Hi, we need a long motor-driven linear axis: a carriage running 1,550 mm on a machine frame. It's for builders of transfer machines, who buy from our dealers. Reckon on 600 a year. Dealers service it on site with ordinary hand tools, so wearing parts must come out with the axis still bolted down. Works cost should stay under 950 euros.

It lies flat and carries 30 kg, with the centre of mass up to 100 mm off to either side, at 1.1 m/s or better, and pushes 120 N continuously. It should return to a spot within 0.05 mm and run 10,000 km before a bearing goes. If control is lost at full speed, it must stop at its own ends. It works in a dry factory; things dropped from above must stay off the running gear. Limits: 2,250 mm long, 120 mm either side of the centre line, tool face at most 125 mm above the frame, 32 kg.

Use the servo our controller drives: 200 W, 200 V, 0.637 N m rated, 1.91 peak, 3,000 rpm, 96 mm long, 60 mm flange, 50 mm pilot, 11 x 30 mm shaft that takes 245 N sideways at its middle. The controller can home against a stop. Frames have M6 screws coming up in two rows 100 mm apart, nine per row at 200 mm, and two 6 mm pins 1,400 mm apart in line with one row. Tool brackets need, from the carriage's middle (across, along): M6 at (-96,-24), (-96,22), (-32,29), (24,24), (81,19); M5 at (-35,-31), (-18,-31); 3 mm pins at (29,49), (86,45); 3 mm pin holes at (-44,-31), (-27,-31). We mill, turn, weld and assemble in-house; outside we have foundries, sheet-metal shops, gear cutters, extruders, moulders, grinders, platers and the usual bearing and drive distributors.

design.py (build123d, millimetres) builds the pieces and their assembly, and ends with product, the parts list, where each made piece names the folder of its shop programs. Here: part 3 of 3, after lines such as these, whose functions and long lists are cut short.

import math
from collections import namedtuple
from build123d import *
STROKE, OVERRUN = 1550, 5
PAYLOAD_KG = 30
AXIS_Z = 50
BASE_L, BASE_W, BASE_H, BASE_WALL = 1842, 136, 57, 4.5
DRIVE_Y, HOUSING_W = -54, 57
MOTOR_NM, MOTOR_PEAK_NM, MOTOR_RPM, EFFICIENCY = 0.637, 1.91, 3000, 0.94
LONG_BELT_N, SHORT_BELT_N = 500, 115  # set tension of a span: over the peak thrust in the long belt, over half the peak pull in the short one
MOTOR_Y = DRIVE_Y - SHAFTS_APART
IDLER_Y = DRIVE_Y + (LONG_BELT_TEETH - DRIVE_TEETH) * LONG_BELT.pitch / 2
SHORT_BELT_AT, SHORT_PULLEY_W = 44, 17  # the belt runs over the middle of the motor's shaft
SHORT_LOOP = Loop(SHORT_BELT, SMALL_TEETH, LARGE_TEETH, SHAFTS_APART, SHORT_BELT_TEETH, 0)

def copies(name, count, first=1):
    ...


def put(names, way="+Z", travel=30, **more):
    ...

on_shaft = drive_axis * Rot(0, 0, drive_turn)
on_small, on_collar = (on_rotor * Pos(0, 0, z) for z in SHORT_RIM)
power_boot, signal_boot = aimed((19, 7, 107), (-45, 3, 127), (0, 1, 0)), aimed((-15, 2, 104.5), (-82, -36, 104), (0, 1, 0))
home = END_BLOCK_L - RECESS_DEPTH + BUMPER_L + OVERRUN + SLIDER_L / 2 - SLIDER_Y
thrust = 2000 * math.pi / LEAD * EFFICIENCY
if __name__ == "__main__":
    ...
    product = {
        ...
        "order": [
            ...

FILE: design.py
            {"group": "idler", "steps": [
                {"put": ["Idler pulley-1"]}, put("Idler flange-1", "+X"), put("Idler flange-2", "-X"),
                *[put([f"Idler bearing outer-{k}", f"Idler bearing inner-{k}"], way) for k, way in ((3, "+X"), (1, "+X"), (4, "-X"), (2, "-X"))],
                put("Idler shaft-1", "+X", 60), put(copies("Idler clip", 2), "-Y")]},
            put("@idler", travel=50), put(copies("Idler screw", 2), travel=50),
            {"group": "drive shaft", "steps": [
                {"put": ["Drive shaft-1"]}, put("Key-2", tuple(Plane(on_shaft).x_dir), 15), put("Drive pulley-1", "+X", 60), put("Drive flange-1", "-X", 80), put("Drive flange-2", "+X"),
                put(["Drive bearing outer-2", "Drive bearing inner-2"], "+X"), put("Drive clip-1", "-Y"),
                put("Bearing holder-1", "-X", 80), put(["Drive bearing outer-1", "Drive bearing inner-1"], "-X", 80)]},
            {"group": "head", "steps": [
                {"put": ["Drive housing-1"]}, put("@drive shaft", "-X", 80), put("Bearing retainer-1", "-X", 60), put(copies("Holder screw", 4), "-X"),
                put("End plate-1", "+Y"), put(copies("Head dowel", 2), "+Y"), put(copies("Housing screw", 4), "+Y")]},
            put("@head", "-Y"), put(copies("End plate screw", 4), "-Y"),
            put(copies("Belt clamp", 2), travel=40), {"put": ["Drive belt-1"], "in_place": "threaded"},
            put(copies("Belt stay", 2), travel=40), put(copies("Clamp screw", 8), travel=40), put(copies("Stay bolt", 8), travel=40),
            put("Tension bolt-1", "+Y", 70), put("Tension nut-1", "-Y"),
            {"group": "motor pulley", "steps": [{"put": ["Small pulley-1"]}, put("Small flange-1", "+X"), put("Clamp collar-1", "-X")]},

            {"group": "motor", "steps": [
                {"put": ["Motor-1", "Motor rotor-1"]}, put("Motor plate-1", "-X", 40), put(copies("Motor screw", 4), "+X", 110),
                put("@motor pulley", "-X", 40), put("Collar screw-1", tuple(Plane(on_collar).y_dir)),
                put("Motor sleeve-1", "+X", 110), put(copies("Sleeve screw", 4), "-X"), put("Earth washer-1", "-Z", 10), put("Earth screw-1", "-Z", 10)]},
            put("@motor", "-X", 200), put(copies("Plate bolt", 4), "-X"),
            put("Shaft spacer-1", "-X", 60), put("Key-1", tuple(Plane(on_shaft).x_dir), 15), put("Large pulley-1", "-X", 40), put("End washer-1", "-X"), put("End screw-1", "-X"),
            # The endless belt slips over the small pulley, then the large one, with the motor plate slid inward; the plate is then drawn back and bolted fast
            {"put": ["Reduction belt-1"], "in_place": "threaded"},
            put(copies("Cover post", 3), "-X", 60), put("Reduction cover-1", "-X", 70), put(copies("Reduction cover screw", 3), "-X"),
            {"put": copies("Pull stop", 2), "in_place": "tied"},
            # The grommets are on the leads before the plugs are crimped, and go into the cap's notches with them
            {"group": "motor cap", "steps": [{"put": ["Vented cap-1"]}, put(copies("Grommet", 2), "-X")]},
            put("@motor cap", "+X"), put("Vented cap-2", "+X", 70), put(copies("Cap screw", 8), "+X"),
            put("Housing lid-1"), put(copies("Lid screw", 4)),
            put(copies("Cover shoe", 2), travel=40), put(copies("Shoe screw", 4), travel=40),
            put("Top cover-1", "+Y", BASE_L + 20), put(copies("Top cover screw", 4)),
            put("End cover-1", "+Y"), put(copies("End cover screw", 2), "+Y"),
            {"group": "adapter", "steps": [{"put": ["Adapter plate-1"]}, put(copies("Locating pin", 2))]},
            put("@adapter"), put(copies("Adapter washer", 2)),
            put([*copies("Front adapter bolt", 2), *copies("Rear adapter bolt", 2)]),
            put("Power sleeve-1", tuple(Plane(power_boot).z_dir)), put("Power plug-1", tuple(Plane(power_boot).z_dir)),
            put("Resolver sleeve-1", tuple(Plane(signal_boot).z_dir)), put("Resolver plug-1", tuple(Plane(signal_boot).z_dir)),
            {"put": [*copies("Cable tie", 2), "Boot tie-1"], "in_place": "tied"},
        ],
        "show": [
            {"move": {"travel": home}, "seconds": 1.2}, {"move": {"travel": home + STROKE}, "seconds": 2},
            {"move": {"travel": home + STROKE / 4}, "seconds": 1.6}, {"move": {"travel": 0}, "seconds": 1}],
        "carries": [{"on": ["Adapter plate-1"], "newtons": PAYLOAD_KG * 9.81}],
        "stands": False,
        "mounted": ["Base-1"],
        "spec": {"grams": 29000, "size": [None, 2025, None], "volts": 200, "watts": 200,
                 "loads": [{"on": "Drive pulley-1", "newtons": 2 * LONG_BELT_N, "way": [0, 1, 0], "at": [0, DRIVE_Y, AXIS_Z]},
                           {"on": "Idler pulley-1", "newtons": 2 * LONG_BELT_N, "way": [0, -1, 0], "at": [0, IDLER_Y, AXIS_Z]},
                           {"on": "Small pulley-1", "newtons": round(2 * SHORT_BELT_N * math.sin(SHORT_LOOP.normal)), "way": [0, 1, 0], "at": [-SHORT_BELT_AT, MOTOR_Y, AXIS_Z]}],
                 "work": [{"drive": "travel", "by": "motor", "out": "travel", "travel": STROKE, "newtons": 120, "rated": round(MOTOR_NM * thrust)}]},
    }
